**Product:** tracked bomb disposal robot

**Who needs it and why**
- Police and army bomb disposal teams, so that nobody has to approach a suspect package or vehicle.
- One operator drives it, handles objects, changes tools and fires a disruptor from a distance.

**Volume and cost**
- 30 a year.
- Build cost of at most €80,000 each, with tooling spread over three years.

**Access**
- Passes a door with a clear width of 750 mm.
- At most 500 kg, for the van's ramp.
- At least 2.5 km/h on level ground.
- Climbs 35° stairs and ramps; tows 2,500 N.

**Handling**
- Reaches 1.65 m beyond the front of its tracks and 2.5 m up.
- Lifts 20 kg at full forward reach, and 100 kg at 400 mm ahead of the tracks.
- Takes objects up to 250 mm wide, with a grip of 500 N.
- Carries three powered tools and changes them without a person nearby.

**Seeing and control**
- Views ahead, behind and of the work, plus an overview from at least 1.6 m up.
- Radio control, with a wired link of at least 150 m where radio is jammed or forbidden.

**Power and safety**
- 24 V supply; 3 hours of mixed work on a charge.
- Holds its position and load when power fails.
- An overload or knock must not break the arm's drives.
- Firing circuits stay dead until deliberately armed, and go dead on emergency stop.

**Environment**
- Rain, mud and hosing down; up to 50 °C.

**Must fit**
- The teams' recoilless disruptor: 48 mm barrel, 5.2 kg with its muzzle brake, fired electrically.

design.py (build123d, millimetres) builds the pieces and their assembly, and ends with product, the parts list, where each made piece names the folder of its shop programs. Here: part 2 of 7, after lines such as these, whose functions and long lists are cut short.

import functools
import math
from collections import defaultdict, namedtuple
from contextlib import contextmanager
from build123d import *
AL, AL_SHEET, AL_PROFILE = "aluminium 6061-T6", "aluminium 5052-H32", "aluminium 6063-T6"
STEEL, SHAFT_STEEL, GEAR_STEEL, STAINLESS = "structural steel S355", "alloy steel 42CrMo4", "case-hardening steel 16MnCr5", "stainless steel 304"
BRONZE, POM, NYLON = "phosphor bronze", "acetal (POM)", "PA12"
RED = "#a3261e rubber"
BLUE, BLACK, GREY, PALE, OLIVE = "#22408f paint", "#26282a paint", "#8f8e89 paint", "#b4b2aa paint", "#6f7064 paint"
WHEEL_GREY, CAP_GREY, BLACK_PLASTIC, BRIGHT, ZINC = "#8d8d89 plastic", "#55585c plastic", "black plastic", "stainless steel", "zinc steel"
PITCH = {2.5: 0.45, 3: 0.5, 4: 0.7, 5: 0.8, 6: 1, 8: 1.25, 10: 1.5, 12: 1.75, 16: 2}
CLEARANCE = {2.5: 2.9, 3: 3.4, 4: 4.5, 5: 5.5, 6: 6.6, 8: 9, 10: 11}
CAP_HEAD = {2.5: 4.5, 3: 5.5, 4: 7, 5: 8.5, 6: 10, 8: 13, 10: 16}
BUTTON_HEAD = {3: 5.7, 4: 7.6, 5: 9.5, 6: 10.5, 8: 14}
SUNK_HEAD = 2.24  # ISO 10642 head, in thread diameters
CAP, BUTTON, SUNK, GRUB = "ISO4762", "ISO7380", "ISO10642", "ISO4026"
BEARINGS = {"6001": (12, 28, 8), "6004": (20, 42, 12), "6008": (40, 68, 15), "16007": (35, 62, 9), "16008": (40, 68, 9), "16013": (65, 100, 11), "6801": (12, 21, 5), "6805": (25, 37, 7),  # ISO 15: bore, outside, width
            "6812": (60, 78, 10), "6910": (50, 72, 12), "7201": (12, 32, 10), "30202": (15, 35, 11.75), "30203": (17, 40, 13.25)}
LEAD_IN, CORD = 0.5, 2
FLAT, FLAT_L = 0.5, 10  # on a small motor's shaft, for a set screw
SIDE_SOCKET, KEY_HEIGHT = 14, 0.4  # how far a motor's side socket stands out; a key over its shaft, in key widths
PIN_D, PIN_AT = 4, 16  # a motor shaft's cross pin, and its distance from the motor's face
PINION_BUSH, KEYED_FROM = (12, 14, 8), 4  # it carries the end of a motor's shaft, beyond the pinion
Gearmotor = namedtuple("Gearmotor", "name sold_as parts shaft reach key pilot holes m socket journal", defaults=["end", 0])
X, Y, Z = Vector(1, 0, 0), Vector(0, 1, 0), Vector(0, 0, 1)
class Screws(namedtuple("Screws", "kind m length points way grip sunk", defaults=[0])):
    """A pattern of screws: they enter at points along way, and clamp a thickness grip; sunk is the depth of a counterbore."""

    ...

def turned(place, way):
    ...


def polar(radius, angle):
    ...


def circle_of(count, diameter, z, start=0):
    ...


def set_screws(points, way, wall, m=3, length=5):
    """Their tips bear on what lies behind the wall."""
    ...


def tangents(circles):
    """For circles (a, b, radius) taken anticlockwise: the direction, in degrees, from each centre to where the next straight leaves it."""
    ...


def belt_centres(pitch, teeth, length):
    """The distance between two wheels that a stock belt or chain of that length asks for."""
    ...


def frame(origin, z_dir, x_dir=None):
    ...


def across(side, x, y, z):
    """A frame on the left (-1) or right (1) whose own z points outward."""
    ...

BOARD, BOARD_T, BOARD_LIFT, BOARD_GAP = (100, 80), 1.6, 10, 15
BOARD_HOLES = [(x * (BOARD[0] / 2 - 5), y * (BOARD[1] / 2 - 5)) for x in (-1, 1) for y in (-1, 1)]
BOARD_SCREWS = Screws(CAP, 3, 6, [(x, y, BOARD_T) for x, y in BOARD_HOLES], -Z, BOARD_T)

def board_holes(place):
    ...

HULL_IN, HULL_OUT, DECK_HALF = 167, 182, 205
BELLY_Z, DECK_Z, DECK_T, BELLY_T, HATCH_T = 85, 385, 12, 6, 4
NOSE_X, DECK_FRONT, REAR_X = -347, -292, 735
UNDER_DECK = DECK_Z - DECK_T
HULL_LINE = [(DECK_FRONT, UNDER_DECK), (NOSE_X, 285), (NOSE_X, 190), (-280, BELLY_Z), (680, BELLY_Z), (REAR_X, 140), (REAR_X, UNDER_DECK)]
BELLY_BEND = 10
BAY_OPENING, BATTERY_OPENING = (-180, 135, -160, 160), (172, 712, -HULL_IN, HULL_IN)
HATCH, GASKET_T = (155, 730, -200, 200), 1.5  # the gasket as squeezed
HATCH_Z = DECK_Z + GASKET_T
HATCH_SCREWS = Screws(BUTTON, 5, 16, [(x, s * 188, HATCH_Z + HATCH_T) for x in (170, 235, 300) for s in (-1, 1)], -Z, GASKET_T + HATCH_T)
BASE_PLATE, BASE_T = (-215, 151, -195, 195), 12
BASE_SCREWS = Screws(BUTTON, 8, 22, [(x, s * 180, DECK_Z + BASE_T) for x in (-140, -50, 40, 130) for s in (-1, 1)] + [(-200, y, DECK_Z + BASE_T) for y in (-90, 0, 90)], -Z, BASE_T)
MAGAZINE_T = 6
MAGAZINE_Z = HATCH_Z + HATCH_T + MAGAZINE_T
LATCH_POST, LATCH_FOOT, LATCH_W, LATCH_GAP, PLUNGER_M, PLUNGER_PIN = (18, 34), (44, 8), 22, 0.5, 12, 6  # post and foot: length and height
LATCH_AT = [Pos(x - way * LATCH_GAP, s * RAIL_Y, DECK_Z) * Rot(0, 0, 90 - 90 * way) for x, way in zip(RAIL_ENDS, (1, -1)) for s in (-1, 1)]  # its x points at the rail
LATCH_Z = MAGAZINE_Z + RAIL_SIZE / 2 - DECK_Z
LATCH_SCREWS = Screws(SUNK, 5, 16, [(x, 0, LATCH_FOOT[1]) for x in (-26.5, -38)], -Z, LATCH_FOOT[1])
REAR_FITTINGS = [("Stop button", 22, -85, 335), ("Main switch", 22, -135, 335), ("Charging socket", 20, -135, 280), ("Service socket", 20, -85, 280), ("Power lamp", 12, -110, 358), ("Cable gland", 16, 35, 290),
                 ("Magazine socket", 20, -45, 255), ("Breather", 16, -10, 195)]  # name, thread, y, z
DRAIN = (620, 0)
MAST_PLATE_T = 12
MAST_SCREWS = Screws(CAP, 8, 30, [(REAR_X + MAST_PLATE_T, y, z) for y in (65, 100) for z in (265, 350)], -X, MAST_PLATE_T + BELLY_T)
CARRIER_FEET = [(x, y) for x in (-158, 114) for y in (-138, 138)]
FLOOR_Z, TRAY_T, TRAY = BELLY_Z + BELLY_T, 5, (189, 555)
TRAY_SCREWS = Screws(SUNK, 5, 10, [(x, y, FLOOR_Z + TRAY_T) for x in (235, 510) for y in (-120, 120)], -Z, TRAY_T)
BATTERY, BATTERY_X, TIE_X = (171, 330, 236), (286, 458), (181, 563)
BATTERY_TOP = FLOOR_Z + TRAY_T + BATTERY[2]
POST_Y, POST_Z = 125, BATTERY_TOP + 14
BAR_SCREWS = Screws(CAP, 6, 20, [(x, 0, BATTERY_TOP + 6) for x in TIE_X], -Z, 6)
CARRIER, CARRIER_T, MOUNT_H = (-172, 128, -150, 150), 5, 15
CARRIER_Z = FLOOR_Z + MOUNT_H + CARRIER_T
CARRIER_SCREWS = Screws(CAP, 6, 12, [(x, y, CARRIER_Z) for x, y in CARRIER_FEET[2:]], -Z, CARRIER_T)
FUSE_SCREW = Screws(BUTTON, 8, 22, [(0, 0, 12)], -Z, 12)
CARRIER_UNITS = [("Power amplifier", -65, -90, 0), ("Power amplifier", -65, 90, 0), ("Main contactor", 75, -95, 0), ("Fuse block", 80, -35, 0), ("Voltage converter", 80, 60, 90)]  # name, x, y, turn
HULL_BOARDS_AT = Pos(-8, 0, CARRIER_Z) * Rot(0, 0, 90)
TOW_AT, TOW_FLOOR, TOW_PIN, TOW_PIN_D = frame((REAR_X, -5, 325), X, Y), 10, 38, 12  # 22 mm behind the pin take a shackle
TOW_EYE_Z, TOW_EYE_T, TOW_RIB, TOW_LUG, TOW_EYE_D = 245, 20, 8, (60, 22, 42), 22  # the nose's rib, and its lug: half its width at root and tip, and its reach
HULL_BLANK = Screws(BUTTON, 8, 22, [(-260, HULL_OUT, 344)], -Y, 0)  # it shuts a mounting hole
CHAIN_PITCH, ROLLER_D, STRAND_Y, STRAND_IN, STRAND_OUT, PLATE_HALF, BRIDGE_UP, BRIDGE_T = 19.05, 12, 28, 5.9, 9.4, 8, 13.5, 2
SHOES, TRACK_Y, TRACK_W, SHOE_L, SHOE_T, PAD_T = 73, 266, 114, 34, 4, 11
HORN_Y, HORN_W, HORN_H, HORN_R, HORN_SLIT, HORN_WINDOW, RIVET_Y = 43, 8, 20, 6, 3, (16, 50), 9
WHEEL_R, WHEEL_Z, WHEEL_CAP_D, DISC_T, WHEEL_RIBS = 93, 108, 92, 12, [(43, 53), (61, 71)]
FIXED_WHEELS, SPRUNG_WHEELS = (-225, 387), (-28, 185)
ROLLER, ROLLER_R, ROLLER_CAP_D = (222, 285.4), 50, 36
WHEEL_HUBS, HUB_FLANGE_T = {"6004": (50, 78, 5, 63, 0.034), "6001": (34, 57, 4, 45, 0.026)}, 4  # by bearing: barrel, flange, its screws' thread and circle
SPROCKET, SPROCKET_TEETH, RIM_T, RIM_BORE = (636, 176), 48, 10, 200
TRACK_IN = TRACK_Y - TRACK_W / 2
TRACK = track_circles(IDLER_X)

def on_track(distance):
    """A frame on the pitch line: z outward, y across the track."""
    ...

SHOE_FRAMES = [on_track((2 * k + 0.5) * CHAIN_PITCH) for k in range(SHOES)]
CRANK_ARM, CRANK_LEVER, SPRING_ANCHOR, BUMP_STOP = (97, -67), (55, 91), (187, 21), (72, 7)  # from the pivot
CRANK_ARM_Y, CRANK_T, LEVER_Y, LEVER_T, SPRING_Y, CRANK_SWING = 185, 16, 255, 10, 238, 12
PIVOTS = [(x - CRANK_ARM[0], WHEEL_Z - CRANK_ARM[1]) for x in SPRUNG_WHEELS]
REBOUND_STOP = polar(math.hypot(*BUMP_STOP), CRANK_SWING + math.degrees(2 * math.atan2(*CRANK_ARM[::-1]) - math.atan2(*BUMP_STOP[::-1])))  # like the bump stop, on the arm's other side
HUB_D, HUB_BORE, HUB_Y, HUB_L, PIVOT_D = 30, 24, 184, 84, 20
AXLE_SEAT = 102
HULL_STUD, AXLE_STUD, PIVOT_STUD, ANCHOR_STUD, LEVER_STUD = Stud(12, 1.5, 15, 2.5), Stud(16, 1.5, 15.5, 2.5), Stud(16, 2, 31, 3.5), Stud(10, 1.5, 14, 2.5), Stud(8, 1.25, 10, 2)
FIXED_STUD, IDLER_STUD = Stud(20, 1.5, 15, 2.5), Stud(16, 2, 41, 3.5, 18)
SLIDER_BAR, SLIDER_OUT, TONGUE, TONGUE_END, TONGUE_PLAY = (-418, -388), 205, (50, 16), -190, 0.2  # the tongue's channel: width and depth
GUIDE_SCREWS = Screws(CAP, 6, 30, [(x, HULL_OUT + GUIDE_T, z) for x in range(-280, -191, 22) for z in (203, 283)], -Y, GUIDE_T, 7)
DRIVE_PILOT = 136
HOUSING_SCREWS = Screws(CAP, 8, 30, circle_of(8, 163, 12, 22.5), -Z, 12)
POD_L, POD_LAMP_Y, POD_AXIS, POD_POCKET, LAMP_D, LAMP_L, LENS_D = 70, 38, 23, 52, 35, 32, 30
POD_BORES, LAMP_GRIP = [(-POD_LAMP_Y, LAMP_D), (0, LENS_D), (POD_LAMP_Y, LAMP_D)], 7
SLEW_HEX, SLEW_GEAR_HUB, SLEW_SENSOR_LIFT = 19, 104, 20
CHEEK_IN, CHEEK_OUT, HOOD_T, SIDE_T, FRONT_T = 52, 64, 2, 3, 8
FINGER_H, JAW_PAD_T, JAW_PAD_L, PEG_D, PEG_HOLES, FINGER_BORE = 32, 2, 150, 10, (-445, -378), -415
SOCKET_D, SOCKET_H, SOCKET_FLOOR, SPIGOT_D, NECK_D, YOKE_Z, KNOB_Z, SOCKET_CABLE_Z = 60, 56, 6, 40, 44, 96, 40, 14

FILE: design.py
SOCKET_SCREWS = Screws(SUNK, 5, 16, circle_of(4, 26, SOCKET_FLOOR, 45), -Z, SOCKET_FLOOR)
SPIGOT_L, SPIGOT_KEY = 32, (0, 14)  # a pin in the socket's floor clocks the spigot
YOKE_HALF, YOKE_DEPTH, YOKE_BASE, LEG_T, TILT_Z, YOKE_LID_T = 61, 55, 50, 14, 140, 2  # heights from the yoke's underside
PAN_TEETH, PAN_FACE, PAN_BEARINGS, PAN_MOTOR_Z = (48, 24), (6, 12), (14, 33), 17  # module 1
HEAD_MOTOR = Gearmotor("Head", "flat gear motor 24 V 6 W, 6000 rpm, 370:1, with absolute multiturn encoder", [("gearbox", 28, 17, 55), ("motor", 28, 11, 40)], 6, 16, None, 12, 21, 3, None)
PAN_MOTOR_AT = frame((0, sum(PAN_TEETH) / 2, PAN_MOTOR_Z), -Z, X)
CIRCLIP = (23.9, 28.8, 1.2)  # DIN 471, on the spigot
PINION_HUB_D, PINION_L, TILT_HUB_D = 14, 11.5, 24
PINION_SET_SCREW = set_screws([(-PINION_HUB_D / 2, 0, PINION_L - 2.7)], X, (PINION_HUB_D - HEAD_MOTOR.shaft) / 2 + FLAT)
HUB_SET_SCREW = set_screws([(-TILT_HUB_D / 2, 0, -4.5)], X, (TILT_HUB_D - HEAD_MOTOR.shaft) / 2 + FLAT)
LEG_SCREWS = Screws(CAP, 4, 60, [(x, s * (YOKE_HALF - LEG_T / 2), 0) for x in (-20, 20) for s in (-1, 1)], Z, YOKE_BASE, 4.5)
YOKE_LID_SCREWS = [Screws(BUTTON, 3, 8, [(x, y, z) for x in (-23, 23) for y in (-38, 38)], way, YOKE_LID_T) for z, way in ((-YOKE_LID_T, Z), (YOKE_BASE + YOKE_LID_T, -Z))]
SHELL_D, SHELL_NOSE, SHELL_REAR, SHELL_FLAT, SHELL_ROOM, ZOOM_D = 80, -84, 36, 37, (66, 36), 40
TILT_MOTOR_AT = frame((0, SHELL_ROOM[0] / 2, 0), Y, X)
SHELL_SCREWS = Screws(SUNK, 3, 10, [(SHELL_REAR + 4, y, z) for y in (-17, 17) for z in (-28, 28)], -X, 4)
TWIN_D, TWIN_Y, TWIN_Z, TWIN_X, TWIN_LEAD_X = 42, 22, 56, (-90, 2), -46
TWIN_SET_SCREWS = set_screws([(TWIN_X[0] + LAMP_GRIP, s * TWIN_Y, TWIN_Z - TWIN_D / 2) for s in (-1, 1)], Z, (TWIN_D - LAMP_D) / 2)
ZOOM_SET_SCREW = set_screws([(0, -SHELL_D / 2, -58)], Y, (SHELL_D - ZOOM_D) / 2, 8, 10)
TWIN_SCREWS = Screws(CAP, 4, 30, [(x, 0, TWIN_Z + 18) for x in (-30, -8)], -Z, TWIN_Z + 18 - SHELL_D / 2, 12)

# ---- Mast
MAST_AT, MAST, INNER_MAST, MAST_FOOT, MAST_TOP, MAST_CAP, MAST_CAP_T, MAST_STROKE = (777, 150), (60, 4), (45, 3), 200, 1020, 1047, 12, 550
MAST_PLATE, MAST_CORNER, MAST_PLAY = (50, 186, 245, 370), 4, 0.4  # the play a side suits extruded tube; the fixed faces of guide, slide and plug are cut to the measured tubes
INNER_FOOT, MAST_PLUG_T, RAM_D, RAM_TOP = 330, 16, 36, 960


def mast_screws(kind, m, length, z, half, grip):
    return [Screws(kind, m, length, [(x, s * half, z) for x in (-12, 12)], Y * -s, grip) for s in (-1, 1)]


MAST_BORE = MAST[0] - 2 * MAST[1]
MAST_GUIDE_SCREWS = mast_screws(BUTTON, 4, 6, MAST_TOP - 10, MAST[0] / 2, 0)  # tapped into the tube; their tips peg the guide
MAST_PLUG_SCREWS = mast_screws(BUTTON, 5, 16, MAST_FOOT + MAST_PLUG_T / 2, MAST[0] / 2, MAST[1])
MAST_SLIDE_SCREWS = mast_screws(SUNK, 3, 10, INNER_FOOT + 12, MAST_BORE / 2 - MAST_PLAY, (MAST_BORE - INNER_MAST[0]) / 2 - MAST_PLAY)
RAM_SCREWS = [Screws(SUNK, 8, 25, [(0, 0, MAST_FOOT)], Z, MAST_PLUG_T), Screws(SUNK, 6, 25, [(0, 0, MAST_CAP + MAST_CAP_T)], -Z, MAST_CAP_T)]
MAST_CARRIER_AT = frame((MAST[0] / 2, -10, 830), X, Y)

# ---- Fibre drum and tool magazine
DRUM_FRONT, DRUM_HALF, DRUM_SIDE_T, SHELF_Z, SHELF_T, BOX_REAR = 340, 180, 8, 520, 8, 709
DRUM_LINE = [(604, SHELF_Z + 2), (604, 622, 92), (440, 622, 92), (DRUM_FRONT, 500, 3), (DRUM_FRONT, MAGAZINE_Z)]  # with inside radii
DRUM_IN, UNDER_SHELF, MAGAZINE_BASE = DRUM_HALF - DRUM_SIDE_T, SHELF_Z - SHELF_T, (332, 716, -203, 203)
DRUM_EDGE, DRUM_REAR = DRUM_HALF - DRUM_SIDE_T / 2, DRUM_LINE[0][0] + 1
DRUM_FOOT_SCREWS = Screws(SUNK, 4, 16, [(x, s * DRUM_EDGE, MAGAZINE_Z - MAGAZINE_T) for x in (360, 470, 580, 620, 690) for s in (-1, 1)], Z, MAGAZINE_T)
SHELF_SCREWS = Screws(SUNK, 4, 20, [(x, s * DRUM_EDGE, SHELF_Z) for x in (620, 690) for s in (-1, 1)], -Z, SHELF_T)
BOX_SCREWS = Screws(BUTTON, 4, 10, [(BOX_REAR + SIDE_T, s * DRUM_EDGE, z) for z in (415, 485) for s in (-1, 1)], -X, SIDE_T)
REEL, REEL_D, FIBRE_OUTLET, MAGAZINE_GLAND = (500, 505), 170, (-90, 455), (-148, 432)
REEL_SCREWS = [Screws(SUNK, 8, 20, [(REEL[0], s * DRUM_HALF, REEL[1])], Y * -s, DRUM_SIDE_T) for s in (-1, 1)]
MODEM_AT = Pos(655, 20, MAGAZINE_Z) * Rot(0, 0, 90)
# The level wind hangs under the shelf. Its board moves it 4.2 mm for each turn of the reel, so that the fibre meets the drum square
WIND_X, WIND_RAIL, WIND_ENDS, WIND_TRAVEL, WIND_CARRIAGE = 622, (26, 20), (-169, 169), (-146, 106), 36  # the rail's width and height; the eye's first and last y
WIND_SCREWS = Screws(BUTTON, 4, 20, [(WIND_X, y, UNDER_SHELF - WIND_RAIL[1]) for y in (-160, 115)], Z, WIND_RAIL[1], 7)
HOLDERS = [(tool, *polar(radius, angle), angle) for tool, radius, angle in (("Drill", 652, -16), ("Cutter", 640, 0), ("Window breaker", 662, 20))]  # tool, x, y, turn: each points at the turret's axis, as the wrist has no yaw
SLOPE = Pos(0, 0, 164) * Rot(0, 43, 0)  # the fork's upper face in its holder: x runs down it
FORK, FORK_T, FORK_SLOT, FRAME_Y, FRAME_T, FRAME_PADS = (-35, 205, -52, 52), 6, (30, 150), 38, 12, (28, 170)
FORK_SCREWS = Screws(SUNK, 5, 16, [(x, s * FRAME_Y, 0) for x in FRAME_PADS for s in (-1, 1)], -Z, FORK_T)
FRAME_SCREWS = Screws(SUNK, 6, 20, [(x, s * FRAME_Y, -SHELF_T) for x in (10, 45) for s in (-1, 1)], Z, SHELF_T)
CRADLE_FROM, CRADLE_T, CRADLE_HALF, CRADLE_FOOT, FLARE, TOOL_AXIS = 30, 36, 36, 11, (22, 5), 74  # the groove's flare: its length, and what it catches up and down
CRADLE_PEGS, PEG_OUT, PEG_IN = [45 + PEG_HOLES[1] - x for x in PEG_HOLES], 14, 16  # at the pitch of the fingers' holes
DETENTS, DETENT_BALL, DETENT_SEAT = [(95, s * 26.5) for s in (-1, 1)], 4.5, (6.4, 120)  # two balls of 45 N in spotted cones let go at 52 N, and at 79 N with a friction of 0.2
GROOVE = FORK_T + 0.3
TOOL_SCREWS = Screws(CAP, 6, 50, [(x, 0, -GROOVE - CRADLE_FOOT) for x in (62, 94)], Z, CRADLE_T + GROOVE + CRADLE_FOOT, 13)


# ---- The list of pieces
PIECES, MAKERS, _features = {}, {}, []


def piece(name, **entry):
    """Enters a piece in the parts list. Its holes, threads, lathe profile and teeth stay with the shape, for the shop's programs."""
    def enter(build):
        @functools.cache
        def make():
            _features.append(defaultdict(list))
            shape = build()
            shape.features = _features.pop()
            shape.piece_name = name
            return shape
        PIECES[name], MAKERS[name] = entry, make
        return make
    return enter


def made(name, material, finish, **more):
    return piece(name, folder=name.lower().replace(" ", "_").replace("-", "_"), material=material, finish=finish, **more)


def bought(name, sold_as, finish=None, grams=None, **more):
    return piece(name, bought=sold_as, **{k: v for k, v in dict(finish=finish, grams=grams, **more).items() if v})


# ---- Sketches
def corner(before, at, after, radius):
    """Where a round of that radius begins, passes and ends."""
    u, v = (before - at).normalized(), (after - at).normalized()
    half = math.radians(u.get_angle(v)) / 2
    return at + u * (radius / math.tan(half)), at + (u + v).normalized() * (radius / math.sin(half) - radius), at + v * (radius / math.tan(half))


def outline(points):
    """A face through (a, b) or (a, b, corner radius)."""
    spots = [Vector(p[0], p[1]) for p in points]
    turns = [corner(spots[k - 1], spots[k], spots[(k + 1) % len(spots)], p[2]) if len(p) > 2 and p[2] else (spots[k],) for k, p in enumerate(points)]
    edges = []
    for turn, following in zip(turns, turns[1:] + turns[:1]):
        if len(turn) == 3:
            edges.append(Edge.make_three_point_arc(*turn))
        if (turn[-1] - following[0]).length > 1e-5:
            edges.append(Edge.make_line(turn[-1], following[0]))
    face = Face(Wire(edges))
    return face if face.normal_at().Z > 0 else -face


def rect(a0, a1, b0, b1, radius=0):
    return outline([(a0, b0, radius), (a1, b0, radius), (a1, b1, radius), (a0, b1, radius)])


def disc(diameter, a=0, b=0):
    return Face(Wire.make_circle(diameter / 2, Plane((a, b, 0))))


def hexagon(flats, start=0):
    return outline([polar(flats / math.sqrt(3), start + 60 * k) for k in range(6)])


def wrapped(circles, grow=0):
    """The face inside a band laid round circles (a, b, radius)."""
    leave, edges = tangents(circles), []
    rim = lambda k, angle: Vector(circles[k][:2]) + Vector(polar(circles[k][2] + grow, angle))
    for k in range(len(circles)):
        sweep = (leave[k] - leave[k - 1]) % 360
        edges += [Edge.make_three_point_arc(*(rim(k, leave[k - 1] + sweep * f) for f in (0, 0.5, 1))), Edge.make_line(rim(k, leave[k]), rim((k + 1) % len(circles), leave[k]))]
    return Face(Wire(edges))


def eased(sketch, radius, *corners):
    """The sketch with its corners nearest to those points rounded, as a cutter leaves them."""
    face = sketch.faces()[0]
    return face.fillet_2d(radius, [face.vertices().sort_by_distance(c)[0] for c in corners])


def slot(p, q, width, other=None):
    return wrapped([(*p, width / 2), (*q, (other or width) / 2)])


def strip(points, thickness, radius):
    """The section of a bent sheet. points run along one face, with the metal on their left; a third number is that bend's own inside radius."""
    _features[-1]["strip"] = (points, thickness, radius)
    spots = [Vector(p[0], p[1]) for p in points]
    ways = [(b - a).normalized() for a, b in zip(spots, spots[1:])]
    lefts = [Z.cross(w) for w in ways]
    near, far = [tuple(points[0][:2])], [tuple(spots[0] + lefts[0] * thickness)[:2]]
    for k in range(1, len(spots) - 1):
        inside, to_left = points[k][2] if len(points[k]) > 2 else radius, ways[k - 1].cross(ways[k]).Z > 0
        across_sheet = spots[k] + (lefts[k - 1] + lefts[k]) * (thickness / (1 + lefts[k - 1].dot(lefts[k])))
        near.append((spots[k].X, spots[k].Y, inside + thickness * to_left))
        far.append((across_sheet.X, across_sheet.Y, inside + thickness * (not to_left)))
    return outline([*near, tuple(points[-1][:2]), tuple(spots[-1] + lefts[-1] * thickness)[:2], *far[::-1]])


def on(axis, level, *faces):
    """Lays sketches on the plane at that level, facing along the axis: X takes (y, z), Y takes (x, z), Z takes (x, y)."""
    plane = Plane(axis * level, x_dir=Y if axis == X else X, z_dir=-Y if axis == Y else axis)
    laid = [plane * face for sketch in faces for face in sketch.faces()]
    return Sketch([face if face.normal_at().dot(axis) > 0 else -face for face in laid])


def profile(points):
    """The half section of a round piece through (diameter, z) or (diameter, z, chamfer), to be revolved about z."""
    spots, cut = [Vector(p[0] / 2, p[1]) for p in points], []
    for k, p in enumerate(points):
        cut += [spots[k] + (q - spots[k]).normalized() * p[2] for q in (spots[k - 1], spots[(k + 1) % len(spots)])] if len(p) > 2 else [spots[k]]
    _features[-1]["profile"] = [(p.X, p.Y) for p in cut]
    return Plane.XZ * outline(_features[-1]["profile"])


def sleeve(bore, outside, z0, z1, chamfer=0):
    edge = (chamfer,) if chamfer else ()
    return profile([(bore, z0, *edge * bool(bore)), (outside, z0, *edge), (outside, z1, *edge), (bore, z1, *edge * bool(bore))])


def steps(*rounds, bore=0, start=0):
    """The profile of a bought round part: (diameter, z where it ends) in turn."""
    ends = [start] + [z for _, z in rounds]
    return profile([(bore, start), *(p for (d, z), before in zip(rounds, ends) for p in ((d, before), (d, z))), (bore, ends[-1])])


def tooth_gaps(module, teeth, helix=0, backlash=0.1):
    """The gaps of an involute wheel, 20 degrees; a tooth stands on +x."""
    _features[-1]["teeth"] = dict(module=module, teeth=teeth, helix=helix, backlash=backlash)
    slant = math.cos(math.radians(helix))
    pitch, pressure = module * teeth / slant / 2, math.atan(math.tan(math.radians(20)) / slant)
    base, root, tip = pitch * math.cos(pressure), pitch - 1.25 * module, pitch + 1.3 * module
    involute = lambda angle: math.tan(angle) - angle
    half = lambda r: math.degrees(math.pi / 2 / teeth + backlash / 2 / pitch - involute(pressure) + involute(math.acos(min(base / r, 1))))
    foot = max(base, root + 0.4 * module)
    flank = lambda hand: [Vector(polar(r, hand * half(r))) for r in (foot + (tip - foot) * f for f in (0, 0.1, 0.3, 0.6, 1))]
    floor = lambda hand: Vector(polar(root, hand * half(foot) * 0.25))
    fillet_at = lambda hand: Edge.make_three_point_arc(floor(hand), Vector(polar(root + 0.11 * module, hand * half(foot) * 0.72)), flank(hand)[0])
    gap = Face(Wire([fillet_at(-1), Edge.make_spline(flank(-1)), Edge.make_line(flank(-1)[-1], flank(1)[-1]), Edge.make_spline(flank(1)), fillet_at(1), Edge.make_line(floor(1), floor(-1))]))
    return Sketch([Rot(0, 0, (k + 0.5) * 360 / teeth) * gap for k in range(teeth)])


# ---- Holes and threads
def bores(points, way, diameter, depth):
    with Locations(*[frame(p, way) for p in points]):
        Cylinder(diameter / 2, depth, align=(Align.CENTER, Align.CENTER, Align.MIN), mode=Mode.SUBTRACT)


def drill(points, way, diameter, depth, chamfered=True, **kind):
    """Drilled holes; ream=True for a fit, flat=True for a flat floor. A seat, which has both, gets a lead-in. together=True: made in one pass with the piece that mates."""
    if kind.get("ream") and kind.get("flat") and chamfered and "tap" not in kind:
        kind["lead_in"] = LEAD_IN
        with Locations(*[frame(p, way) for p in points]):
            Cone(diameter / 2 + LEAD_IN, diameter / 2 - LEAD_IN, 2 * LEAD_IN, align=(Align.CENTER, Align.CENTER, Align.MIN), mode=Mode.SUBTRACT)
    _features[-1]["holes"] += [dict(at=Vector(*p), along=way, d=diameter, depth=depth, **kind) for p in points]
    bores(points, way, diameter, depth)


def dimples(points, way, diameter, angle):
    """Cones that a spot drill leaves."""
    depth = diameter / 2 / math.tan(math.radians(angle / 2))
    _features[-1]["holes"] += [dict(at=Vector(*p), along=way, d=diameter, depth=depth, spot=angle) for p in points]
    with Locations(*[frame(p, way) for p in points]):
        Cone(diameter / 2, 0, depth, align=(Align.CENTER, Align.CENTER, Align.MIN), mode=Mode.SUBTRACT)


def thread(male, m, start, end, pitch=None):
    _features[-1]["threads"].append({"male": male, "d": m, "pitch": pitch or PITCH[m], "from": [round(v, 3) for v in start], "to": [round(v, 3) for v in end]})


def tap(points, way, m, depth, pitch=None, through=False, printed=False):
    """Tapped holes; a blind one is drilled two pitches deeper, and a printed one is drawn at its core's size."""
    pitch = pitch or PITCH[m]
    drill(points, way, round(m - pitch, 2), depth + 2 * pitch * (not through), tap=m, pitch=pitch, tap_depth=depth)
    if not printed:
        bores(points, way, m, depth)
    for p in points:
        thread(False, m, p, Vector(*p) + way * depth, pitch)


def clearance(screws, skip=0, depth=None):
    """The holes in a piece that the screws pass, with countersink or counterbore; skip is what lies before it."""
    points, head = [Vector(*p) + screws.way * skip for p in screws.points], SUNK_HEAD * screws.m
    drill(points, screws.way, CLEARANCE[screws.m], depth or screws.grip - skip, **({"countersink": round(head, 2)} if screws.kind == SUNK and not skip else {}))
    if screws.kind == SUNK and not skip:
        with Locations(*[frame(p, screws.way) for p in points]):
            Cone(head / 2, screws.m / 2, (head - screws.m) / 2, align=(Align.CENTER, Align.CENTER, Align.MIN), mode=Mode.SUBTRACT)
    if screws.sunk and not skip:
        drill(points, screws.way, CAP_HEAD[screws.m] + 1.5, screws.sunk, flat=True)


def tapped(screws, through=0):
    """The holes in the piece that the screws go into; through is its thickness."""
    reach = math.ceil(screws.sunk + screws.length - screws.grip + 1.5 * PITCH[screws.m])
    tap([Vector(*p) + screws.way * screws.grip for p in screws.points], screws.way, screws.m, through or reach, through=bool(through))


# ---- Standard parts
def screw_piece(kind, m, length):
    name = {CAP: "Cap screw", BUTTON: "Button screw", SUNK: "Countersunk screw", GRUB: "Set screw"}[kind] + f" M{m}x{length}"

    def make_screw():
        head = {CAP: lambda: [(m, 0), (CAP_HEAD[m], 0), (CAP_HEAD[m], m, m / 10), (0, m)], GRUB: lambda: [(m, 0), (0, 0)], SUNK: lambda: [(m, -0.62 * m), (SUNK_HEAD * m, 0), (0, 0)],
                BUTTON: lambda: [(m, 0), (BUTTON_HEAD[m], 0), (BUTTON_HEAD[m] * 0.9, 0.22 * m), (BUTTON_HEAD[m] * 0.4, 0.55 * m), (0, 0.55 * m)]}[kind]()
        with BuildPart() as p:
            revolve(profile([(0, -length), (m, -length, 0.1 * m), *head]))
            extrude(on(Z, head[-1][1], hexagon(m * (0.8 if kind == CAP else 0.5))), -0.4 * m, mode=Mode.SUBTRACT)
        return p.part
    if name not in PIECES:
        bought(name, f"{kind} M{m}x{length}", BRIGHT)(make_screw)
    return name


def ring_piece(name, sold_as, bore, outside, width, finish=BRIGHT, grams=None, nut=None, **more):
    """A bought ring standing on z = 0; nut is the pitch of its thread."""
    def make_ring():
        with BuildPart() as p:
            revolve(sleeve(bore, outside, 0, width))
            if nut:
                thread(False, bore, (0, 0, 0), (0, 0, width), nut)
                extrude(on(Z, 0, *[Rot(0, 0, 90 * k) * rect(outside / 2 - 2, outside, -2.5, 2.5) for k in range(4)]), width, mode=Mode.SUBTRACT)
        return p.part
    if name not in PIECES:
        bought(name, sold_as, finish, grams, **more)(make_ring)
    return name


def dowel_piece(d, length, hard=False):
    return ring_piece(f"Dowel pin {d}x{length}", f"hardened dowel pin ISO 8734, {d} x {length}" if hard else f"ISO2338 {d}x{length}", 0, d, length)


def bush_piece(name, bore, outside, width):
    return ring_piece(name, f"steel-backed bronze and PTFE bush {bore} x {outside} x {width}, 140 N/mm2 at rest and 60 turning", bore, outside, width, "bronze", round(0.006 * (outside ** 2 - bore ** 2) * width), material=BRONZE)


def o_ring_piece(bore):
    def make_o_ring():
        with BuildPart() as p:
            Torus((bore + CORD) / 2, CORD / 2)
        return p.part
    if f"O-ring {bore}" not in PIECES:
        bought(f"O-ring {bore}", f"ORING {bore}x{CORD}", "black rubber", material="rubber NBR")(make_o_ring)
    return f"O-ring {bore}"


def grommet_piece(hole, wall):
    """Its flange lies on z = 0; its lip snaps through the wall below."""
    def make_grommet():
        with BuildPart() as p:
            revolve(steps((hole + 0.8, -wall), (hole, 0), (hole + 3, 1.5), bore=hole - 1.8, start=-wall - 1.5))
        return p.part
    if f"Grommet {hole}" not in PIECES:
        bought(f"Grommet {hole}", f"rubber grommet for a {hole} mm hole in a {wall} mm wall", "black rubber", material="rubber EPDM")(make_grommet)
    return f"Grommet {hole}"


def panel_nut_piece(m, pitch):
    """Its face is z = 0, its body below."""
    def make_panel_nut():
        with BuildPart() as p:
            extrude(hexagon(m + 5) - disc(m), -4)
            thread(False, m, (0, 0, 0), (0, 0, -4), pitch)
        return p.part
    if f"Panel nut M{m}" not in PIECES:
        bought(f"Panel nut M{m}", f"panel nut M{m} x {pitch}", ZINC)(make_panel_nut)
    return f"Panel nut M{m}"

def bearing_pieces(code):
    bore, outside, width = BEARINGS[code]
    race, listed = bore + 0.32 * (outside - bore), code in ("6001", "6004", "6801")
    sold_as = f"BEARING {code}" if listed else {"30202": "taper roller", "30203": "taper roller", "7201": "angular contact ball"}.get(code, "sealed ball") + f" bearing {code}, {bore} x {outside} x {width}"
    grams = lambda a, b: None if listed else round(math.pi / 4 * (b * b - a * a) * width * 0.0058)
    return (ring_piece(f"Bearing {code} inner ring", sold_as, bore, race, width, grams=grams(bore, race)),
            ring_piece(f"Bearing {code} outer ring", sold_as, race + 0.4, outside, width, grams=grams(race, outside)))


def nut_piece(m, flats, height):
    def make_nut():
        with BuildPart() as p:
            extrude(hexagon(flats), height)
            bores([(0, 0, 0)], Z, m, height)
        return p.part
    if f"Nut M{m}" not in PIECES:
        bought(f"Nut M{m}", f"ISO4032 M{m}", BRIGHT)(make_nut)
    return f"Nut M{m}"


def standoff_piece(m, length, stud=6):
    """A hexagon standoff from z = 0 up, with its stud below."""
    def make_standoff():
        with BuildPart() as p:
            extrude(hexagon(2 * m - 0.5 * (m == 3)), length)
            extrude(disc(m), -stud)
            thread(True, m, (0, 0, 0), (0, 0, -stud))
            tap([(0, 0, length)], -Z, m, min(3 * m, length - 2))
        return p.part
    if f"Standoff M{m}x{length}" not in PIECES:
        bought(f"Standoff M{m}x{length}", f"hexagon standoff M{m} x {length}, male-female" + ", made to length" * (length % 5 > 0), ZINC, round(0.027 * m * m * length))(make_standoff)
    return f"Standoff M{m}x{length}"


def fitting_piece(name, sold_as, finish, grams, m, pitch, stem, *rounds, bore=0):
    """A socket, lamp, knob or button that screws into a panel: its face is z = 0, its threaded stem below."""
    def make_fitting():
        with BuildPart() as p:
            revolve(steps((m, 0), *rounds, bore=bore, start=-stem))
            thread(True, m, (0, 0, 0), (0, 0, -stem), pitch)
        return p.part
    bought(name, sold_as, finish, grams)(make_fitting)
    return name


def gearmotor_pieces(unit):
    """A bought gearmotor along z, with its face on z = 0. parts: (what, diameter, length, grams) from the face backward. key: width of its key; 0 for a cross hole; None for a flat; "hexagon".
    socket: its keyed socket is on the "end", or on the "side" of the brake; None for a flying lead with a keyed plug. journal: the length at its shaft's end that runs in a bush."""
    def make_case(k):
        _, diameter, length, _ = unit.parts[k]
        top = -sum(part[2] for part in unit.parts[:k])
        with BuildPart() as p:
            revolve(sleeve(0, diameter, top - length, top, diameter / 40))
            if k == 0:
                extrude(disc(unit.pilot), 2)
                bores([(0, 0, 2)], -Z, unit.shaft + 0.06, 14)
                tap(circle_of(4, unit.holes, 0, 45), -Z, unit.m, 2.5 * unit.m)
            if unit.socket == "side" and unit.parts[k][0] == "brake":
                extrude(on(X, 0, rect(-16, 16, top - length + 3, top - 3, 3)), diameter / 2 + SIDE_SOCKET)
            if unit.socket == "end" and k == len(unit.parts) - 1:
                extrude(on(Z, top - length, rect(-diameter / 4, diameter / 4, -diameter / 8, diameter / 8, 1)), -2)  # keyed socket for its lead
        return p.part

    def make_shaft():
        with BuildPart() as p:
            revolve(sleeve(0, unit.shaft, -12, unit.reach, LEAD_IN))
            if unit.journal:
                extrude(on(Z, unit.reach, disc(2 * unit.shaft) - disc(unit.shaft - 0.04)), -unit.journal - 1, mode=Mode.SUBTRACT)
            if unit.key == "hexagon":
                flats(SLEW_HEX, 2, unit.reach)
            elif unit.key:
                start = KEYED_FROM + 1 if unit.journal else 8
                extrude(on(Z, start, rect(0, unit.shaft / 2 + KEY_HEIGHT * unit.key, -unit.key / 2, unit.key / 2)), unit.reach - unit.journal - 2 - start)  # DIN 6885 key
            elif unit.key == 0:
                bores([(unit.shaft, 0, PIN_AT)], -X, PIN_D, 2 * unit.shaft)
            else:
                extrude(on(Z, unit.reach, rect(-unit.shaft, FLAT - unit.shaft / 2, -unit.shaft, unit.shaft)), -FLAT_L, mode=Mode.SUBTRACT)
        return p.part
    for k, (what, _, _, grams) in enumerate(unit.parts):
        bought(f"{unit.name} {what}", unit.sold_as, {"gearbox": "steel", "motor": BLACK, "brake": ZINC}.get(what, BLACK_PLASTIC), grams)(functools.partial(make_case, k))
    bought(f"{unit.name} output shaft", unit.sold_as, "steel", round(0.0062 * unit.shaft ** 2 * (unit.reach + 12)))(make_shaft)
    return unit


def box_piece(name, sold_as, size, finish, grams, m=4, socket=2):
    """A bought case on z = 0, with an ear at each end and a keyed socket of that height on top. Gives the screws that hold it."""
    length, width, height = size
    screws = Screws(CAP, m, 2 * m, [(s * (length / 2 + m + 0.5), 0, 3) for s in (-1, 1)], -Z, 3)

    def make_box():
        with BuildPart() as p:
            extrude(rect(-length / 2 - 2 * m - 1, length / 2 + 2 * m + 1, -width / 2, width / 2, 2), 3)
            extrude(rect(-length / 2, length / 2, -width / 2, width / 2, 2), height - socket)
            if socket:
                extrude(on(Z, height - socket, rect(-length / 4, length / 4, -width / 5, width / 5, 1)), socket)
            clearance(screws)
        return p.part
    bought(name, sold_as, finish, grams)(make_box)
    return screws


def pulley_piece(name, pitch, teeth, bore, width, grams):
    """An HTD pulley with a cross hole, whose teeth stand on z = 0."""
    def make_pulley():
        outside = pulley_d(pitch, teeth)
        with BuildPart() as p:
            extrude(disc(outside) - disc(bore) - [disc(0.6 * pitch, *polar(outside / 2 - 0.1 * pitch, 360 * k / teeth)) for k in range(teeth)], width)
            bores([(outside, 0, width / 2)], -X, PIN_D, 2 * outside)
        return p.part
    bought(name, f"toothed pulley HTD {pitch}M, {teeth} teeth, bore {bore}", "aluminium", grams)(make_pulley)


def pulley_d(pitch, teeth):
    return round(pitch * teeth / math.pi - 0.228 * pitch, 1)


def belt_piece(name, pitch, teeth, length, width, grams):
    """A toothed belt round a pulley on the origin and another along +x; its teeth are left out"""
    def make_belt():
        circles = [(x, 0, pulley_d(pitch, z) / 2) for x, z in zip((0, belt_centres(pitch, teeth, length)), teeth)]
        with BuildPart() as p:
            extrude(wrapped(circles, 0.3 * pitch) - wrapped(circles), width)
        return p.part
    bought(name, f"toothed belt HTD {length}-{pitch}M-{width}", "black rubber", grams, material="rubber CR")(make_belt)


# ---- Bodies, joints and the order of assembly
PLACES, BODIES, JOINS, JOINTS, COUPLES, DRIVES, STOPS, LOOPS, SPRINGS, CABLES = defaultdict(list), {}, [], [], [], [], [], [], [], []
ORDER = [[]]
listed = lambda vector: [round(v, 4) + 0.0 for v in vector]


class Body:
    """What moves as one, with the frame in which its pieces are placed."""

    def __init__(self, name, place=Location()):
        self.name, self.place = name, place
        BODIES.setdefault(name, [])

    def at(self, place):
        return Body(self.name, self.place * place)

    def point(self, *p):
        return listed((self.place * Pos(*p)).position)

    def way(self, vector):
        return listed(turned(self.place, vector))

    def copy(self, name, place=Location()):
        PLACES[name].append(self.place * place)
        BODIES[self.name].append(f"{name}-{len(PLACES[name])}")
        return BODIES[self.name][-1]

    def step(self, copies, way, travel=None, **how):
        """way is where they come from, or a list of moves from their place outward."""
        route = {"path": [self.way(move) for move in way]} if isinstance(way, list) else {"from": self.way(way), "travel": travel or 400} if way else {}
        ORDER[-1].append({"put": list(copies), **route, **how})

    def put(self, name, place=Location(), way=Z, travel=None, **joins):
        """One copy, fitted from way; joins such as press=copy say what holds it."""
        copy = self.copy(name, place)
        self.step([copy], way, travel)
        for kind, others in joins.items():
            JOINS.extend([copy, other, kind] for other in ([others] if isinstance(others, str) else others))
        return copy

    def put_all(self, name, places, way=Z, travel=None):
        copies = [self.copy(name, place) for place in places]
        self.step(copies, way, travel)
        return copies

    def screw(self, *patterns):
        for s in patterns:
            copies = self.put_all(screw_piece(s.kind, s.m, s.length), [frame(Vector(*p) + s.way * s.sunk, -s.way) for p in s.points], -s.way, s.length + s.sunk + 2)
        return copies

    def pin(self, d, length, centre, way, into, then=None, hard=False):
        """A hardened pin is bonded with retaining compound; the others are pressed."""
        return self.put(dowel_piece(d, length, hard), frame(Vector(*centre) - way * (length / 2), way), [way * (length + 2), then] if then else way, 80, **{"glue" if hard else "press": into})

    def bearing(self, code, z, inner, outer, way, seat):
        """Both rings of a bearing on this frame's axis from z upward; the outer one is pressed into seat. Gives the inner ring."""
        rings = [Body(body.name, self.place).copy(name, Pos(0, 0, z)) for body, name in zip((inner, outer), bearing_pieces(code))]
        self.step(rings, way, 150)
        JOINS.append([rings[1], seat, "press"])
        return rings[0]

    def gearmotor(self, unit, rotor, spin=0, travel=None):
        """Fits a gearmotor on this frame's axis; gives its gearbox and its shaft, which turns with rotor."""
        case = [self.copy(f"{unit.name} {part[0]}") for part in unit.parts]
        shaft = Body(rotor.name, self.place).copy(f"{unit.name} output shaft", Rot(0, 0, spin))
        self.step([*case, shaft], -Z, travel)
        return case[0], shaft

    def boxed(self, name, screws, place):
        copy = self.at(place).put(name)
        self.at(place).screw(screws)
        return copy

    def fitting(self, name, place, m, pitch, wall):
        """A panel fitting, with its lock nut behind the wall."""
        self.at(place).put(name)
        self.at(place).put(panel_nut_piece(m, pitch), Pos(0, 0, -wall), -Z, 50)

    def grommet(self, place, hole, wall, panel):
        self.at(place).put(grommet_piece(hole, wall), travel=wall + 5, snap=panel)

    def joint(self, name, on_body, axis=Z, kind="hinge", **more):
        JOINTS.append({"name": name, "type": kind, "on": on_body.name, "moves": self.name, "at": self.point(0, 0, 0), "axis": self.way(axis), **more})
        return self


@contextmanager
def bench(name, body, way, travel=None):
    """What is put inside is built aside, and then fitted as one from way."""
    ORDER.append([])
    yield
    inside = ORDER.pop()
    ORDER[-1].append({"group": name, "steps": inside})
    body.step(["@" + name], way, travel)


def meshing(first, first_teeth, second, second_teeth):
    """The frame second, turned so that its gear meshes with the one on the frame first."""
    angle = lambda a, b: math.degrees(math.atan2(*tuple((a.inverse() * b).position)[1::-1]))
    return second * Rot(0, 0, angle(second, first) + (180 + angle(first, second) * first_teeth * turned(first, Z).dot(turned(second, Z))) / second_teeth)


def pressed(shaft, *copies):
    JOINS.extend([copy, shaft, "press"] for copy in copies)


def couple(follows, drive, ratio, between, **more):
    COUPLES.append({"follows": follows, "drive": drive, "ratio": round(ratio, 6), "between": list(between), **more})


def drive(joint, by, rated, peak, speed, brake=True):
    DRIVES.append({"joint": joint, "by": list(by), "rated": rated, "peak": peak, "speed": speed, "brake": brake})


def stop(joint, at, *between):
    STOPS.append({"joint": joint, "at": at, "between": list(between)})


def fit_boards(body, *names):
    """A stack of boards on standoffs."""
    for k, name in enumerate(names):
        lift = BOARD_GAP if k else BOARD_LIFT
        body.put_all(standoff_piece(3, lift), [Pos(x, y, 0) for x, y in BOARD_HOLES], travel=60)
        body.put(name, Pos(0, 0, lift), travel=60)
        body = body.at(Pos(0, 0, lift + BOARD_T))
    body.at(Pos(0, 0, -BOARD_T)).screw(BOARD_SCREWS)


def cable(d, *runs, finish="black rubber"):
    """runs: a body, and the points that the cable passes in its frame."""
    spots = [(body.name, Vector(body.point(*p))) for body, *points in runs for p in points]
    ways = [b - a for (_, a), (_, b) in zip(spots, spots[1:])]
    along = [(a + b).normalized() for a, b in zip(ways[:1] + ways, ways + ways[-1:])]
    CABLES.append({"d": d, "finish": finish, "through": [[name, listed(p), listed(way)] for (name, p), way in zip(spots, along)]})


def pair(d, across_run, *runs):
    """Plus and minus as two single cores, side by side along across_run."""
    for s, finish in ((1, RED), (-1, "black rubber")):
        cable(d, *[(Body(body.name, Pos(across_run * (s * (d + 0.2) / 2)) * body.place), *points) for body, *points in runs], finish=finish)


def copies_of(name):
    return [place * MAKERS[name]() for place in PLACES[name]]


# ---- Hull
@made("Hull side", AL_SHEET, BLUE)
def make_hull_side():
    thickness, face = HULL_OUT - HULL_IN, lambda points: [(x, HULL_OUT, z) for x, z in points]
    with BuildPart() as p:
        extrude(on(Y, HULL_IN, outline([HULL_LINE[0], *[(*c, BELLY_BEND + BELLY_T) for c in HULL_LINE[1:-1]], HULL_LINE[-1]]) - disc(DRIVE_PILOT + 0.6, *SPROCKET)), thickness)
        beside_pivots = lambda a, b: [(x + a, z + b) for x, z in PIVOTS]
        for stud, spots in ((FIXED_STUD, [(x, WHEEL_Z) for x in FIXED_WHEELS]), (HULL_STUD, [ROLLER] + beside_pivots(*BUMP_STOP) + beside_pivots(*REBOUND_STOP)),
                            (PIVOT_STUD, PIVOTS), (ANCHOR_STUD, beside_pivots(*SPRING_ANCHOR))):
            tap(face(spots), -Y, stud.m, thickness, stud.pitch, through=True)
        tapped(GUIDE_SCREWS, thickness)
        tapped(HULL_BLANK, thickness)
        tapped(HOUSING_SCREWS.moved(across(1, SPROCKET[0], HULL_OUT, SPROCKET[1])), thickness)
    return p.part


@made("Hull belly", AL_SHEET, BLUE)
def make_hull_belly():
    with BuildPart() as p:
        extrude(on(Y, -HULL_IN, strip(HULL_LINE, BELLY_T, BELLY_BEND)), 2 * HULL_IN)
        for _, m, y, z in REAR_FITTINGS:
            tap([(REAR_X, y, z)], -X, m, BELLY_T, 1.5, through=True)
        clearance(MAST_SCREWS, MAST_PLATE_T)
        tap([(x, y, FLOOR_Z) for x, y in CARRIER_FEET + [(x, 0) for x in TIE_X]], -Z, 6, BELLY_T, through=True)
        tapped(TRAY_SCREWS, BELLY_T)
        tap([(*DRAIN, BELLY_Z)], Z, 12, BELLY_T, 1.5, through=True)
    return p.part


@made("Deck", AL_SHEET, BLUE)
def make_deck():
    with BuildPart() as p:
        extrude(on(Z, UNDER_DECK, rect(DECK_FRONT, REAR_X, -DECK_HALF, DECK_HALF, 8) - rect(*BAY_OPENING, 20) - rect(*BATTERY_OPENING, 6)), DECK_T)
        for screws in (HATCH_SCREWS, BASE_SCREWS, *(LATCH_SCREWS.moved(place) for place in LATCH_AT)):
            tapped(screws, DECK_T)
    return p.part


@made("Deck skirt", AL_PROFILE, BLUE)
def make_deck_skirt():
    with BuildPart() as p:
        extrude(on(X, BASE_PLATE[0], rect(-2, 2, -40, 0)), REAR_X - 8 - BASE_PLATE[0])
    return p.part


@made("Tow block", AL, BLUE)
def make_tow_block():
    with BuildPart() as p:
        end = TOW_PIN + TOW_PIN_D + 2
        extrude(on(X, -25, outline([(-35, 0), (35, 0), (35, end), (14, end), (14, TOW_FLOOR), (-14, TOW_FLOOR), (-14, end), (-35, end)])), 50)
        drill([(0, 35, TOW_PIN)], -Y, TOW_PIN_D, 70, ream=True)
    return p.part


@made("Tow eye", AL_SHEET, BLUE)
def make_tow_eye():
    """A rib across the nose, with a lug for a shackle."""
    root, tip, reach = TOW_LUG
    half = [(0, HULL_IN), (-TOW_RIB, HULL_IN, 3), (-TOW_RIB, root, 10), (-reach, tip, 10)]
    with BuildPart() as p:
        extrude(outline([*half, *[(x, -y, *r) for x, y, *r in half[::-1]]]) - disc(TOW_EYE_D, -reach / 2, 0), TOW_EYE_T)
    return p.part


def round_latches(plate):
    """A plate's outline, cut back round the four latch blocks."""
    return plate - [Pos(0, 0, -DECK_Z) * place * rect(-LATCH_FOOT[0] - 1, LATCH_GAP, -LATCH_W / 2 - 0.5, LATCH_W / 2 + 0.5) for place in LATCH_AT]


@made("Battery hatch", AL_SHEET, BLUE)
def make_battery_hatch():
    """Screws hold its front; the latched magazine holds its rear down."""
    with BuildPart() as p:
        extrude(on(Z, HATCH_Z, round_latches(rect(*HATCH, 6))), HATCH_T)
        clearance(HATCH_SCREWS, depth=HATCH_T)
    return p.part


@made("Hatch gasket", "foam", "black rubber")
def make_hatch_gasket():
    """Closed-cell foam, drawn as squeezed"""
    with BuildPart() as p:
        extrude(on(Z, DECK_Z, round_latches(rect(*HATCH, 6)) - rect(*BATTERY_OPENING, 6)), GASKET_T)
        clearance(HATCH_SCREWS, HATCH_T)
    return p.part


@made("Latch block", AL, BLACK)
def make_latch_block():
    (post_l, post_h), (foot_l, foot_h) = LATCH_POST, LATCH_FOOT
    with BuildPart() as p:
        extrude(rect(-foot_l, 0, -LATCH_W / 2, LATCH_W / 2, 2), foot_h)
        extrude(rect(-post_l, 0, -LATCH_W / 2, LATCH_W / 2, 2), post_h)
        clearance(LATCH_SCREWS)
        tap([(-post_l, 0, LATCH_Z)], X, PLUNGER_M, post_l, 1.5, through=True)
    return p.part


@bought("Latch knob", "sprung indexing plunger M12 x 1.5, pin 6, 8 mm stroke, with rest position", "#c0281e plastic", 35)
def make_latch_knob():
    """Its collar is z = 0. Pulled and turned a quarter, it stays clear of the rail. Its pin is drawn engaged and as one with its body"""
    stem = LATCH_POST[0]
    with BuildPart() as p:
        revolve(profile([(0, -stem - 7.5), (PLUNGER_PIN, -stem - 7.5, 1), (PLUNGER_PIN, -stem), (PLUNGER_M, -stem), (PLUNGER_M, 0), (14, 0), (14, 5), (11, 5), (11, 14), (20, 17), (20, 26, 2), (0, 26)]))
        thread(True, PLUNGER_M, (0, 0, 0), (0, 0, -stem), 1.5)
    return p.part


# ---- Supply
@bought("Battery", "lead-gel battery 12 V 85 Ah", "#9a9c9e plastic", 29500)
def make_battery():
    length, width, height = BATTERY
    with BuildPart() as p:
        extrude(rect(-length / 2, length / 2, -width / 2, width / 2, 6), height)
        extrude(on(Z, height, *[disc(18, 0, s * POST_Y) for s in (-1, 1)]), POST_Z - BATTERY_TOP)
        tap([(0, s * POST_Y, height + POST_Z - BATTERY_TOP) for s in (-1, 1)], -Z, FUSE_SCREW.m, 12)
    return p.part


@bought("Terminal fuse", "battery terminal fuse block with a 200 A and a 30 A fuse", BLACK_PLASTIC, 110)
def make_terminal_fuse():
    with BuildPart() as p:
        extrude(rect(-10, 62, -11, 11, 2), FUSE_SCREW.grip)
        extrude(rect(14, 36, -11, 11, 2) + rect(40, 62, -11, 11, 2), 24)
        clearance(FUSE_SCREW)
    return p.part


@made("Battery tray", AL_SHEET, "aluminium")
def make_battery_tray():
    with BuildPart() as p:
        extrude(on(Y, -160, strip([(TRAY[0], FLOOR_Z + 45), (TRAY[0], FLOOR_Z), (TRAY[1], FLOOR_Z), (TRAY[1], FLOOR_Z + 45)], TRAY_T, 6.5)), 320)
        clearance(TRAY_SCREWS)
    return p.part


@made("Battery bar", AL_SHEET, "aluminium")
def make_battery_bar():
    with BuildPart() as p:
        extrude(on(Z, BATTERY_TOP, slot((TIE_X[0] + 5, 0), (TIE_X[1] - 5, 0), 26)), BAR_SCREWS.grip)
        clearance(BAR_SCREWS)
    return p.part


@bought("Rubber mount", "rubber mount 20 x 15, M6 male-female", "black plastic", 18)
def make_rubber_mount():
    with BuildPart() as p:
        revolve(steps((6, 0), (20, MOUNT_H), start=-BELLY_T))
        thread(True, 6, (0, 0, 0), (0, 0, -BELLY_T))
        tapped(CARRIER_SCREWS._replace(points=[(0, 0, MOUNT_H + CARRIER_T)]))
    return p.part


UNIT_SCREWS = {
    "Power amplifier": box_piece("Power amplifier", "four-quadrant motor controller 24 V 100 A peak, CAN, with brake output", (130, 75, 48), "aluminium", 1100),
    "Main contactor": box_piece("Main contactor", "DC contactor 24 V 250 A, coil 12 V 0.6 A", (60, 55, 85), BLACK_PLASTIC, 650),
    "Fuse block": box_piece("Fuse block", "two-busbar block with bolted fuses: 100 A, 100 A, 70 A and 25 A on one, 20 A on the other", (76, 46, 40), BLACK_PLASTIC, 240),
    "Arm fuse block": box_piece("Arm fuse block", "busbar block with blade fuses of 40 A, 25 A and 25 A", (46, 30, 30), BLACK_PLASTIC, 70),
    "Video switch": box_piece("Video switch", "video switch 12 V 3 W, CAN, 8 camera sockets with fused 12 V, 2 outputs", (100, 60, 28), "aluminium", 220),
    "Voltage converter": box_piece("Voltage converter", "DC converter 24 V to 12 V, 300 W", (110, 70, 40), "aluminium", 600)}
fitting_piece("Carrier stud", "shoulder screw M6 with a 16 mm head", BRIGHT, 9, 6, 1, 7, (8, CARRIER_T + 0.2), (16, CARRIER_T + 4))
fitting_piece("Stop button", "emergency stop button 22 mm, two break contacts", "#c0281e plastic", 60, 22, 1.5, 25, (28, 10), (18, 18), (36, 30))
fitting_piece("Main switch", "battery isolator switch 250 A", BRIGHT, 220, 22, 1.5, 30, (34, 8), (30, 36))
fitting_piece("Charging socket", "charging socket 24 V 25 A with cap", BRIGHT, 90, 20, 1.5, 16, (32, 4), (27, 24))
fitting_piece("Service socket", "sealed CAN service socket with cap", BRIGHT, 80, 20, 1.5, 16, (32, 4), (27, 24))
fitting_piece("Magazine socket", "sealed 12-way socket with plug, one way coaxial", BRIGHT, 90, 20, 1.5, 16, (28, 4), (22, 34))
fitting_piece("Breather", "membrane vent M16 x 1.5", "#9a4a1e plastic", 12, 16, 1.5, 7, (34, 6), (26, 9))
fitting_piece("Drain plug", "one-way drain plug M12 x 1.5", BRIGHT, 12, 12, 1.5, BELLY_T, (17, 4))
fitting_piece("Power lamp", "signal lamp 24 V", "#1f9a55 plastic", 15, 12, 1.5, 7, (17, 4), (12, 9))
fitting_piece("Cable gland", "cable gland M16 x 1.5", BLACK_PLASTIC, 12, 16, 1.5, 7, (22, 4), (20, 22), bore=10)


def on_carrier(x, y, turn):
    return Pos(x, y, CARRIER_Z) * Rot(0, 0, turn)


@made("Electronics carrier", AL_SHEET, "aluminium")
def make_electronics_carrier():
    """Its two slots slide under studs, so that it comes out through the battery hatch with the turret in place."""
    with BuildPart() as p:
        extrude(on(Z, CARRIER_Z - CARRIER_T, rect(*CARRIER, 4) - [slot((x - 30, y), (x, y), 8.4) for x, y in CARRIER_FEET[:2]]), CARRIER_T)
        clearance(CARRIER_SCREWS)
        for name, *where in CARRIER_UNITS:
            tapped(UNIT_SCREWS[name].moved(on_carrier(*where)), CARRIER_T)
        tap(board_holes(HULL_BOARDS_AT), -Z, 3, CARRIER_T, through=True)
    return p.part


# ---- Tracks
@bought("Track chain", "twin-strand roller chain ISO 606 12B, 146 links, with bridge plates", "#77776f paint", 7600, material="steel C45")
def make_track_chain():
    with BuildPart() as p:
        side_plates = wrapped(TRACK, PLATE_HALF) - wrapped(TRACK, -PLATE_HALF)
        extrude(Sketch([on(Y, s * STRAND_Y + y, side_plates) for s in (-1, 1) for y in (-STRAND_OUT, STRAND_IN)]), STRAND_OUT - STRAND_IN)
        with Locations(*[on_track(k * CHAIN_PITCH) * Pos(0, s * STRAND_Y, 0) for k in range(2 * SHOES) for s in (-1, 1)]):
            Cylinder(ROLLER_D / 2, 2 * STRAND_IN + 2, rotation=(90, 0, 0))
        with Locations(*SHOE_FRAMES):
            add(make_bridge())
    return p.part


def make_bridge():
    """The plate that joins both strands of the chain under a shoe."""
    leg = STRAND_Y - STRAND_OUT
    with BuildPart(mode=Mode.PRIVATE) as p:
        extrude(on(X, -8, rect(-leg - 1, leg + 1, 6, BRIDGE_UP) - rect(-leg + 1, leg - 1, 0, BRIDGE_UP - BRIDGE_T)), 16)
        bores([(0, s * RIVET_Y, BRIDGE_UP) for s in (-1, 1)], -Z, 4.1, BRIDGE_T)
    return p.part


@made("Track shoe", "steel C45", ZINC)
def make_track_shoe():
    """Two guide horns are cut free and bent inward, beside the wheels' discs. Hardened to 42 HRC, a wing bears 1.9 kN at 7 mm from its tip."""
    with BuildPart() as p:
        extrude(rect(-SHOE_L / 2, SHOE_L / 2, -TRACK_W / 2, TRACK_W / 2, 2), SHOE_T)
        for s in (-1, 1):
            extrude(rect(-HORN_W / 2 - HORN_SLIT, HORN_W / 2 + HORN_SLIT, *sorted(s * y for y in HORN_WINDOW)), SHOE_T, mode=Mode.SUBTRACT)
            horn = [(HORN_WINDOW[1] + 1, 0), (HORN_Y, 0), (HORN_Y, -HORN_H)]
            extrude(on(X, -HORN_W / 2, strip([(s * y, z) for y, z in horn[::-s]], SHOE_T, HORN_R)), HORN_W)
        drill([(0, s * RIVET_Y, SHOE_T) for s in (-1, 1)], -Z, 4.1, SHOE_T)
    return p.part


@made("Track pad", "rubber NR", "#77776f rubber")
def make_track_pad():
    with BuildPart() as p:
        extrude(on(Y, -TRACK_W / 2, outline([(-15, 0), (15, 0), (9, PAD_T, 3), (-9, PAD_T, 3)])), TRACK_W)
        extrude(on(X, -15, outline([(-TRACK_W / 2, 0), (TRACK_W / 2, 0), (TRACK_W / 2 - 4, PAD_T), (4 - TRACK_W / 2, PAD_T)])), 30, mode=Mode.INTERSECT)
        bores([(0, s * RIVET_Y, 0) for s in (-1, 1)], Z, 8, 3)  # room for the rivets' heads
    return p.part


@bought("Track rivet", "RIVET 4x6", ZINC)
def make_track_rivet():
    grip = SHOE_T + BRIDGE_T
    with BuildPart() as p:
        revolve(profile([(0, -grip - 2.4), (4.5, -grip - 1.6), (7, -grip), (4, -grip), (4, 0), (7, 0), (4.5, 1.6), (0, 2.4)]))
    return p.part


def wheel_screws(bearing):
    _, _, m, circle, _ = WHEEL_HUBS[bearing]
    return Screws(SUNK, m, 16, circle_of(3, circle, 0), Z, HUB_FLANGE_T)


def spool(radius, bearing, cap):
    """Its two discs run on the shoes, and its grooves carry the chain. It is screwed to its hub at one end, and free to grow at the other."""
    bore, recess = WHEEL_HUBS[bearing][0] - 0.08, WHEEL_HUBS[bearing][1] + 0.6
    rim, groove = 2 * radius, 2 * (radius - BRIDGE_UP - PLATE_HALF) - 0.1
    middle = [q for z0, z1 in WHEEL_RIBS for q in ((groove, z0), (rim - 20, z0, 1), (rim - 20, z1, 1), (groove, z1))]
    with BuildPart() as p:
        revolve(profile([(recess, 0, LEAD_IN), (rim, 0, 1.5), (rim, DISC_T, 3.5), (groove, DISC_T), *middle, (groove, TRACK_W - DISC_T), (rim, TRACK_W - DISC_T, 3.5), (rim, TRACK_W, 1.5),
                         (cap, TRACK_W, LEAD_IN), (cap, TRACK_W - 5), (bore, TRACK_W - 5), (bore, HUB_FLANGE_T, LEAD_IN), (recess, HUB_FLANGE_T)]))
        tapped(wheel_screws(bearing))
    return p.part


@made("Road wheel", POM, WHEEL_GREY)
def make_road_wheel():
    return spool(WHEEL_R, "6004", WHEEL_CAP_D)


@made("Return roller", POM, WHEEL_GREY)
def make_return_roller():
    return spool(ROLLER_R, "6001", ROLLER_CAP_D)


def spool_hub(bearing):
    """Both bearings are pressed into it, and are still 0.01 tight at 70 C"""
    (barrel, flange, _, _, tight), (_, outside, width) = WHEEL_HUBS[bearing], BEARINGS[bearing]
    seat = outside - tight
    with BuildPart() as p:
        revolve(profile([(seat, 0, LEAD_IN), (flange, 0, LEAD_IN), (flange, HUB_FLANGE_T), (barrel, HUB_FLANGE_T), (barrel, AXLE_SEAT, 1), (seat, AXLE_SEAT, LEAD_IN),
                         (seat, AXLE_SEAT - width), (outside - 4, AXLE_SEAT - width), (outside - 4, width), (seat, width)]))
        clearance(wheel_screws(bearing))
    return p.part


@made("Wheel hub", AL, "aluminium")
def make_wheel_hub():
    return spool_hub("6004")


@made("Roller hub", AL, "aluminium")
def make_roller_hub():
    return spool_hub("6001")


def hub_cap(bore):
    """An O-ring, squeezed by a fifth, keeps it in when the acetal has crept"""
    rim, floor = bore + 0.09, bore - 1.6 * CORD
    with BuildPart() as p:
        revolve(profile([(0, 0), (rim, 0, LEAD_IN), (rim, 1.2), (floor, 1.2), (floor, 3.8), (rim, 3.8), (rim, 5, LEAD_IN), (0, 5)]))
    return p.part


@made("Wheel cap", POM, CAP_GREY)
def make_wheel_cap():
    return hub_cap(WHEEL_CAP_D)


@made("Roller cap", POM, CAP_GREY)
def make_roller_cap():
    return hub_cap(ROLLER_CAP_D)


def stud_end(stud):
    """The profile of a threaded stud below z = 0, with its undercut, and the plain pilot that some have."""
    neck, start = round(stud.m - 1.5 * stud.pitch, 1), -stud.pilot - stud.undercut
    thread(True, stud.m, (0, 0, start), (0, 0, -stud.length), stud.pitch)
    pilot = [(stud.m - 0.04, -stud.pilot), (stud.m - 0.04, 0)] if stud.pilot else []
    return [(0, -stud.length), (stud.m, -stud.length, 0.6 * stud.pitch), (stud.m, start), (neck, start), (neck, -stud.pilot), *pilot]

def stub_axle(collar, collar_d, journal, length, screw, stud, spanner=0):
    """Its journal starts after the collar and ends in a tapped hole. The collar has a hexagon for a box spanner."""
    shoulder = journal + 4
    with BuildPart() as p:
        revolve(profile([*stud_end(stud), (collar_d, 0, LEAD_IN), (collar_d, collar - 1, LEAD_IN), (shoulder, collar - 1), (shoulder, collar), (journal, collar),
                         (journal, collar + length, LEAD_IN), (0, collar + length)]))
        if spanner:
            flats(spanner, 0, collar)
        else:
            drill([(s * (journal + screw) / 4, 0, collar + length) for s in (-1, 1)], -Z, round((journal - screw) * 0.6) / 2, 5)
        tapped(end_screw(screw, collar + length))
    return p.part


def end_screw(m, z):
    return Screws(SUNK, m, 20, [(0, 0, z + 6)], -Z, 6)


@made("Fixed axle", SHAFT_STEEL, ZINC)
def make_fixed_axle():
    return stub_axle(TRACK_IN - HULL_OUT, 46, 20, AXLE_SEAT, 8, FIXED_STUD, 41)


@made("Wheel axle", SHAFT_STEEL, ZINC)
def make_wheel_axle():
    return stub_axle(TRACK_IN - CRANK_ARM_Y - CRANK_T, 36, 20, AXLE_SEAT, 8, AXLE_STUD, 32)


@made("Idler axle", SHAFT_STEEL, ZINC)
def make_idler_axle():
    return stub_axle(TRACK_IN - SLIDER_OUT, 34, 20, AXLE_SEAT, 8, IDLER_STUD)


@made("Roller axle", SHAFT_STEEL, ZINC)
def make_roller_axle():
    return stub_axle(TRACK_IN - HULL_OUT, 30, 12, AXLE_SEAT, 5, HULL_STUD, 27)


@made("Crank pivot", SHAFT_STEEL, ZINC)
def make_crank_pivot():
    return stub_axle(HUB_Y - HULL_OUT, 34, PIVOT_D - 0.04, HUB_L + 0.2, 8, PIVOT_STUD)


def end_washer(diameter, m):
    with BuildPart() as p:
        revolve(sleeve(0, diameter, 0, 6, LEAD_IN))
        clearance(end_screw(m, 0))
    return p.part


@made("Axle washer", STAINLESS, BRIGHT)
def make_axle_washer():
    return end_washer(26, 8)


@made("Roller washer", STAINLESS, BRIGHT)
def make_roller_washer():
    return end_washer(16, 5)


@made("Crank hub", STEEL, OLIVE)
def make_crank_hub():
    with BuildPart() as p:
        revolve(sleeve(HUB_BORE - 1, HUB_D, 0, HUB_L, LEAD_IN))
    return p.part


@made("Crank arm", STEEL, OLIVE)
def make_crank_arm():
    with BuildPart() as p:
        extrude(on(Y, 0, slot((0, 0), CRANK_ARM, 48, 40) - disc(HUB_D + 0.3)), CRANK_T)
        tap([(CRANK_ARM[0], 0, CRANK_ARM[1])], Y, AXLE_STUD.m, CRANK_T, AXLE_STUD.pitch, through=True)
    return p.part


@made("Crank lever", STEEL, OLIVE)
def make_crank_lever():
    with BuildPart() as p:
        extrude(on(Y, 0, slot((0, 0), CRANK_LEVER, 26, 22) + disc(40) - disc(HUB_D + 0.3)), LEVER_T)
        tap([(CRANK_LEVER[0], 0, CRANK_LEVER[1])], Y, LEVER_STUD.m, LEVER_T, through=True)
    return p.part
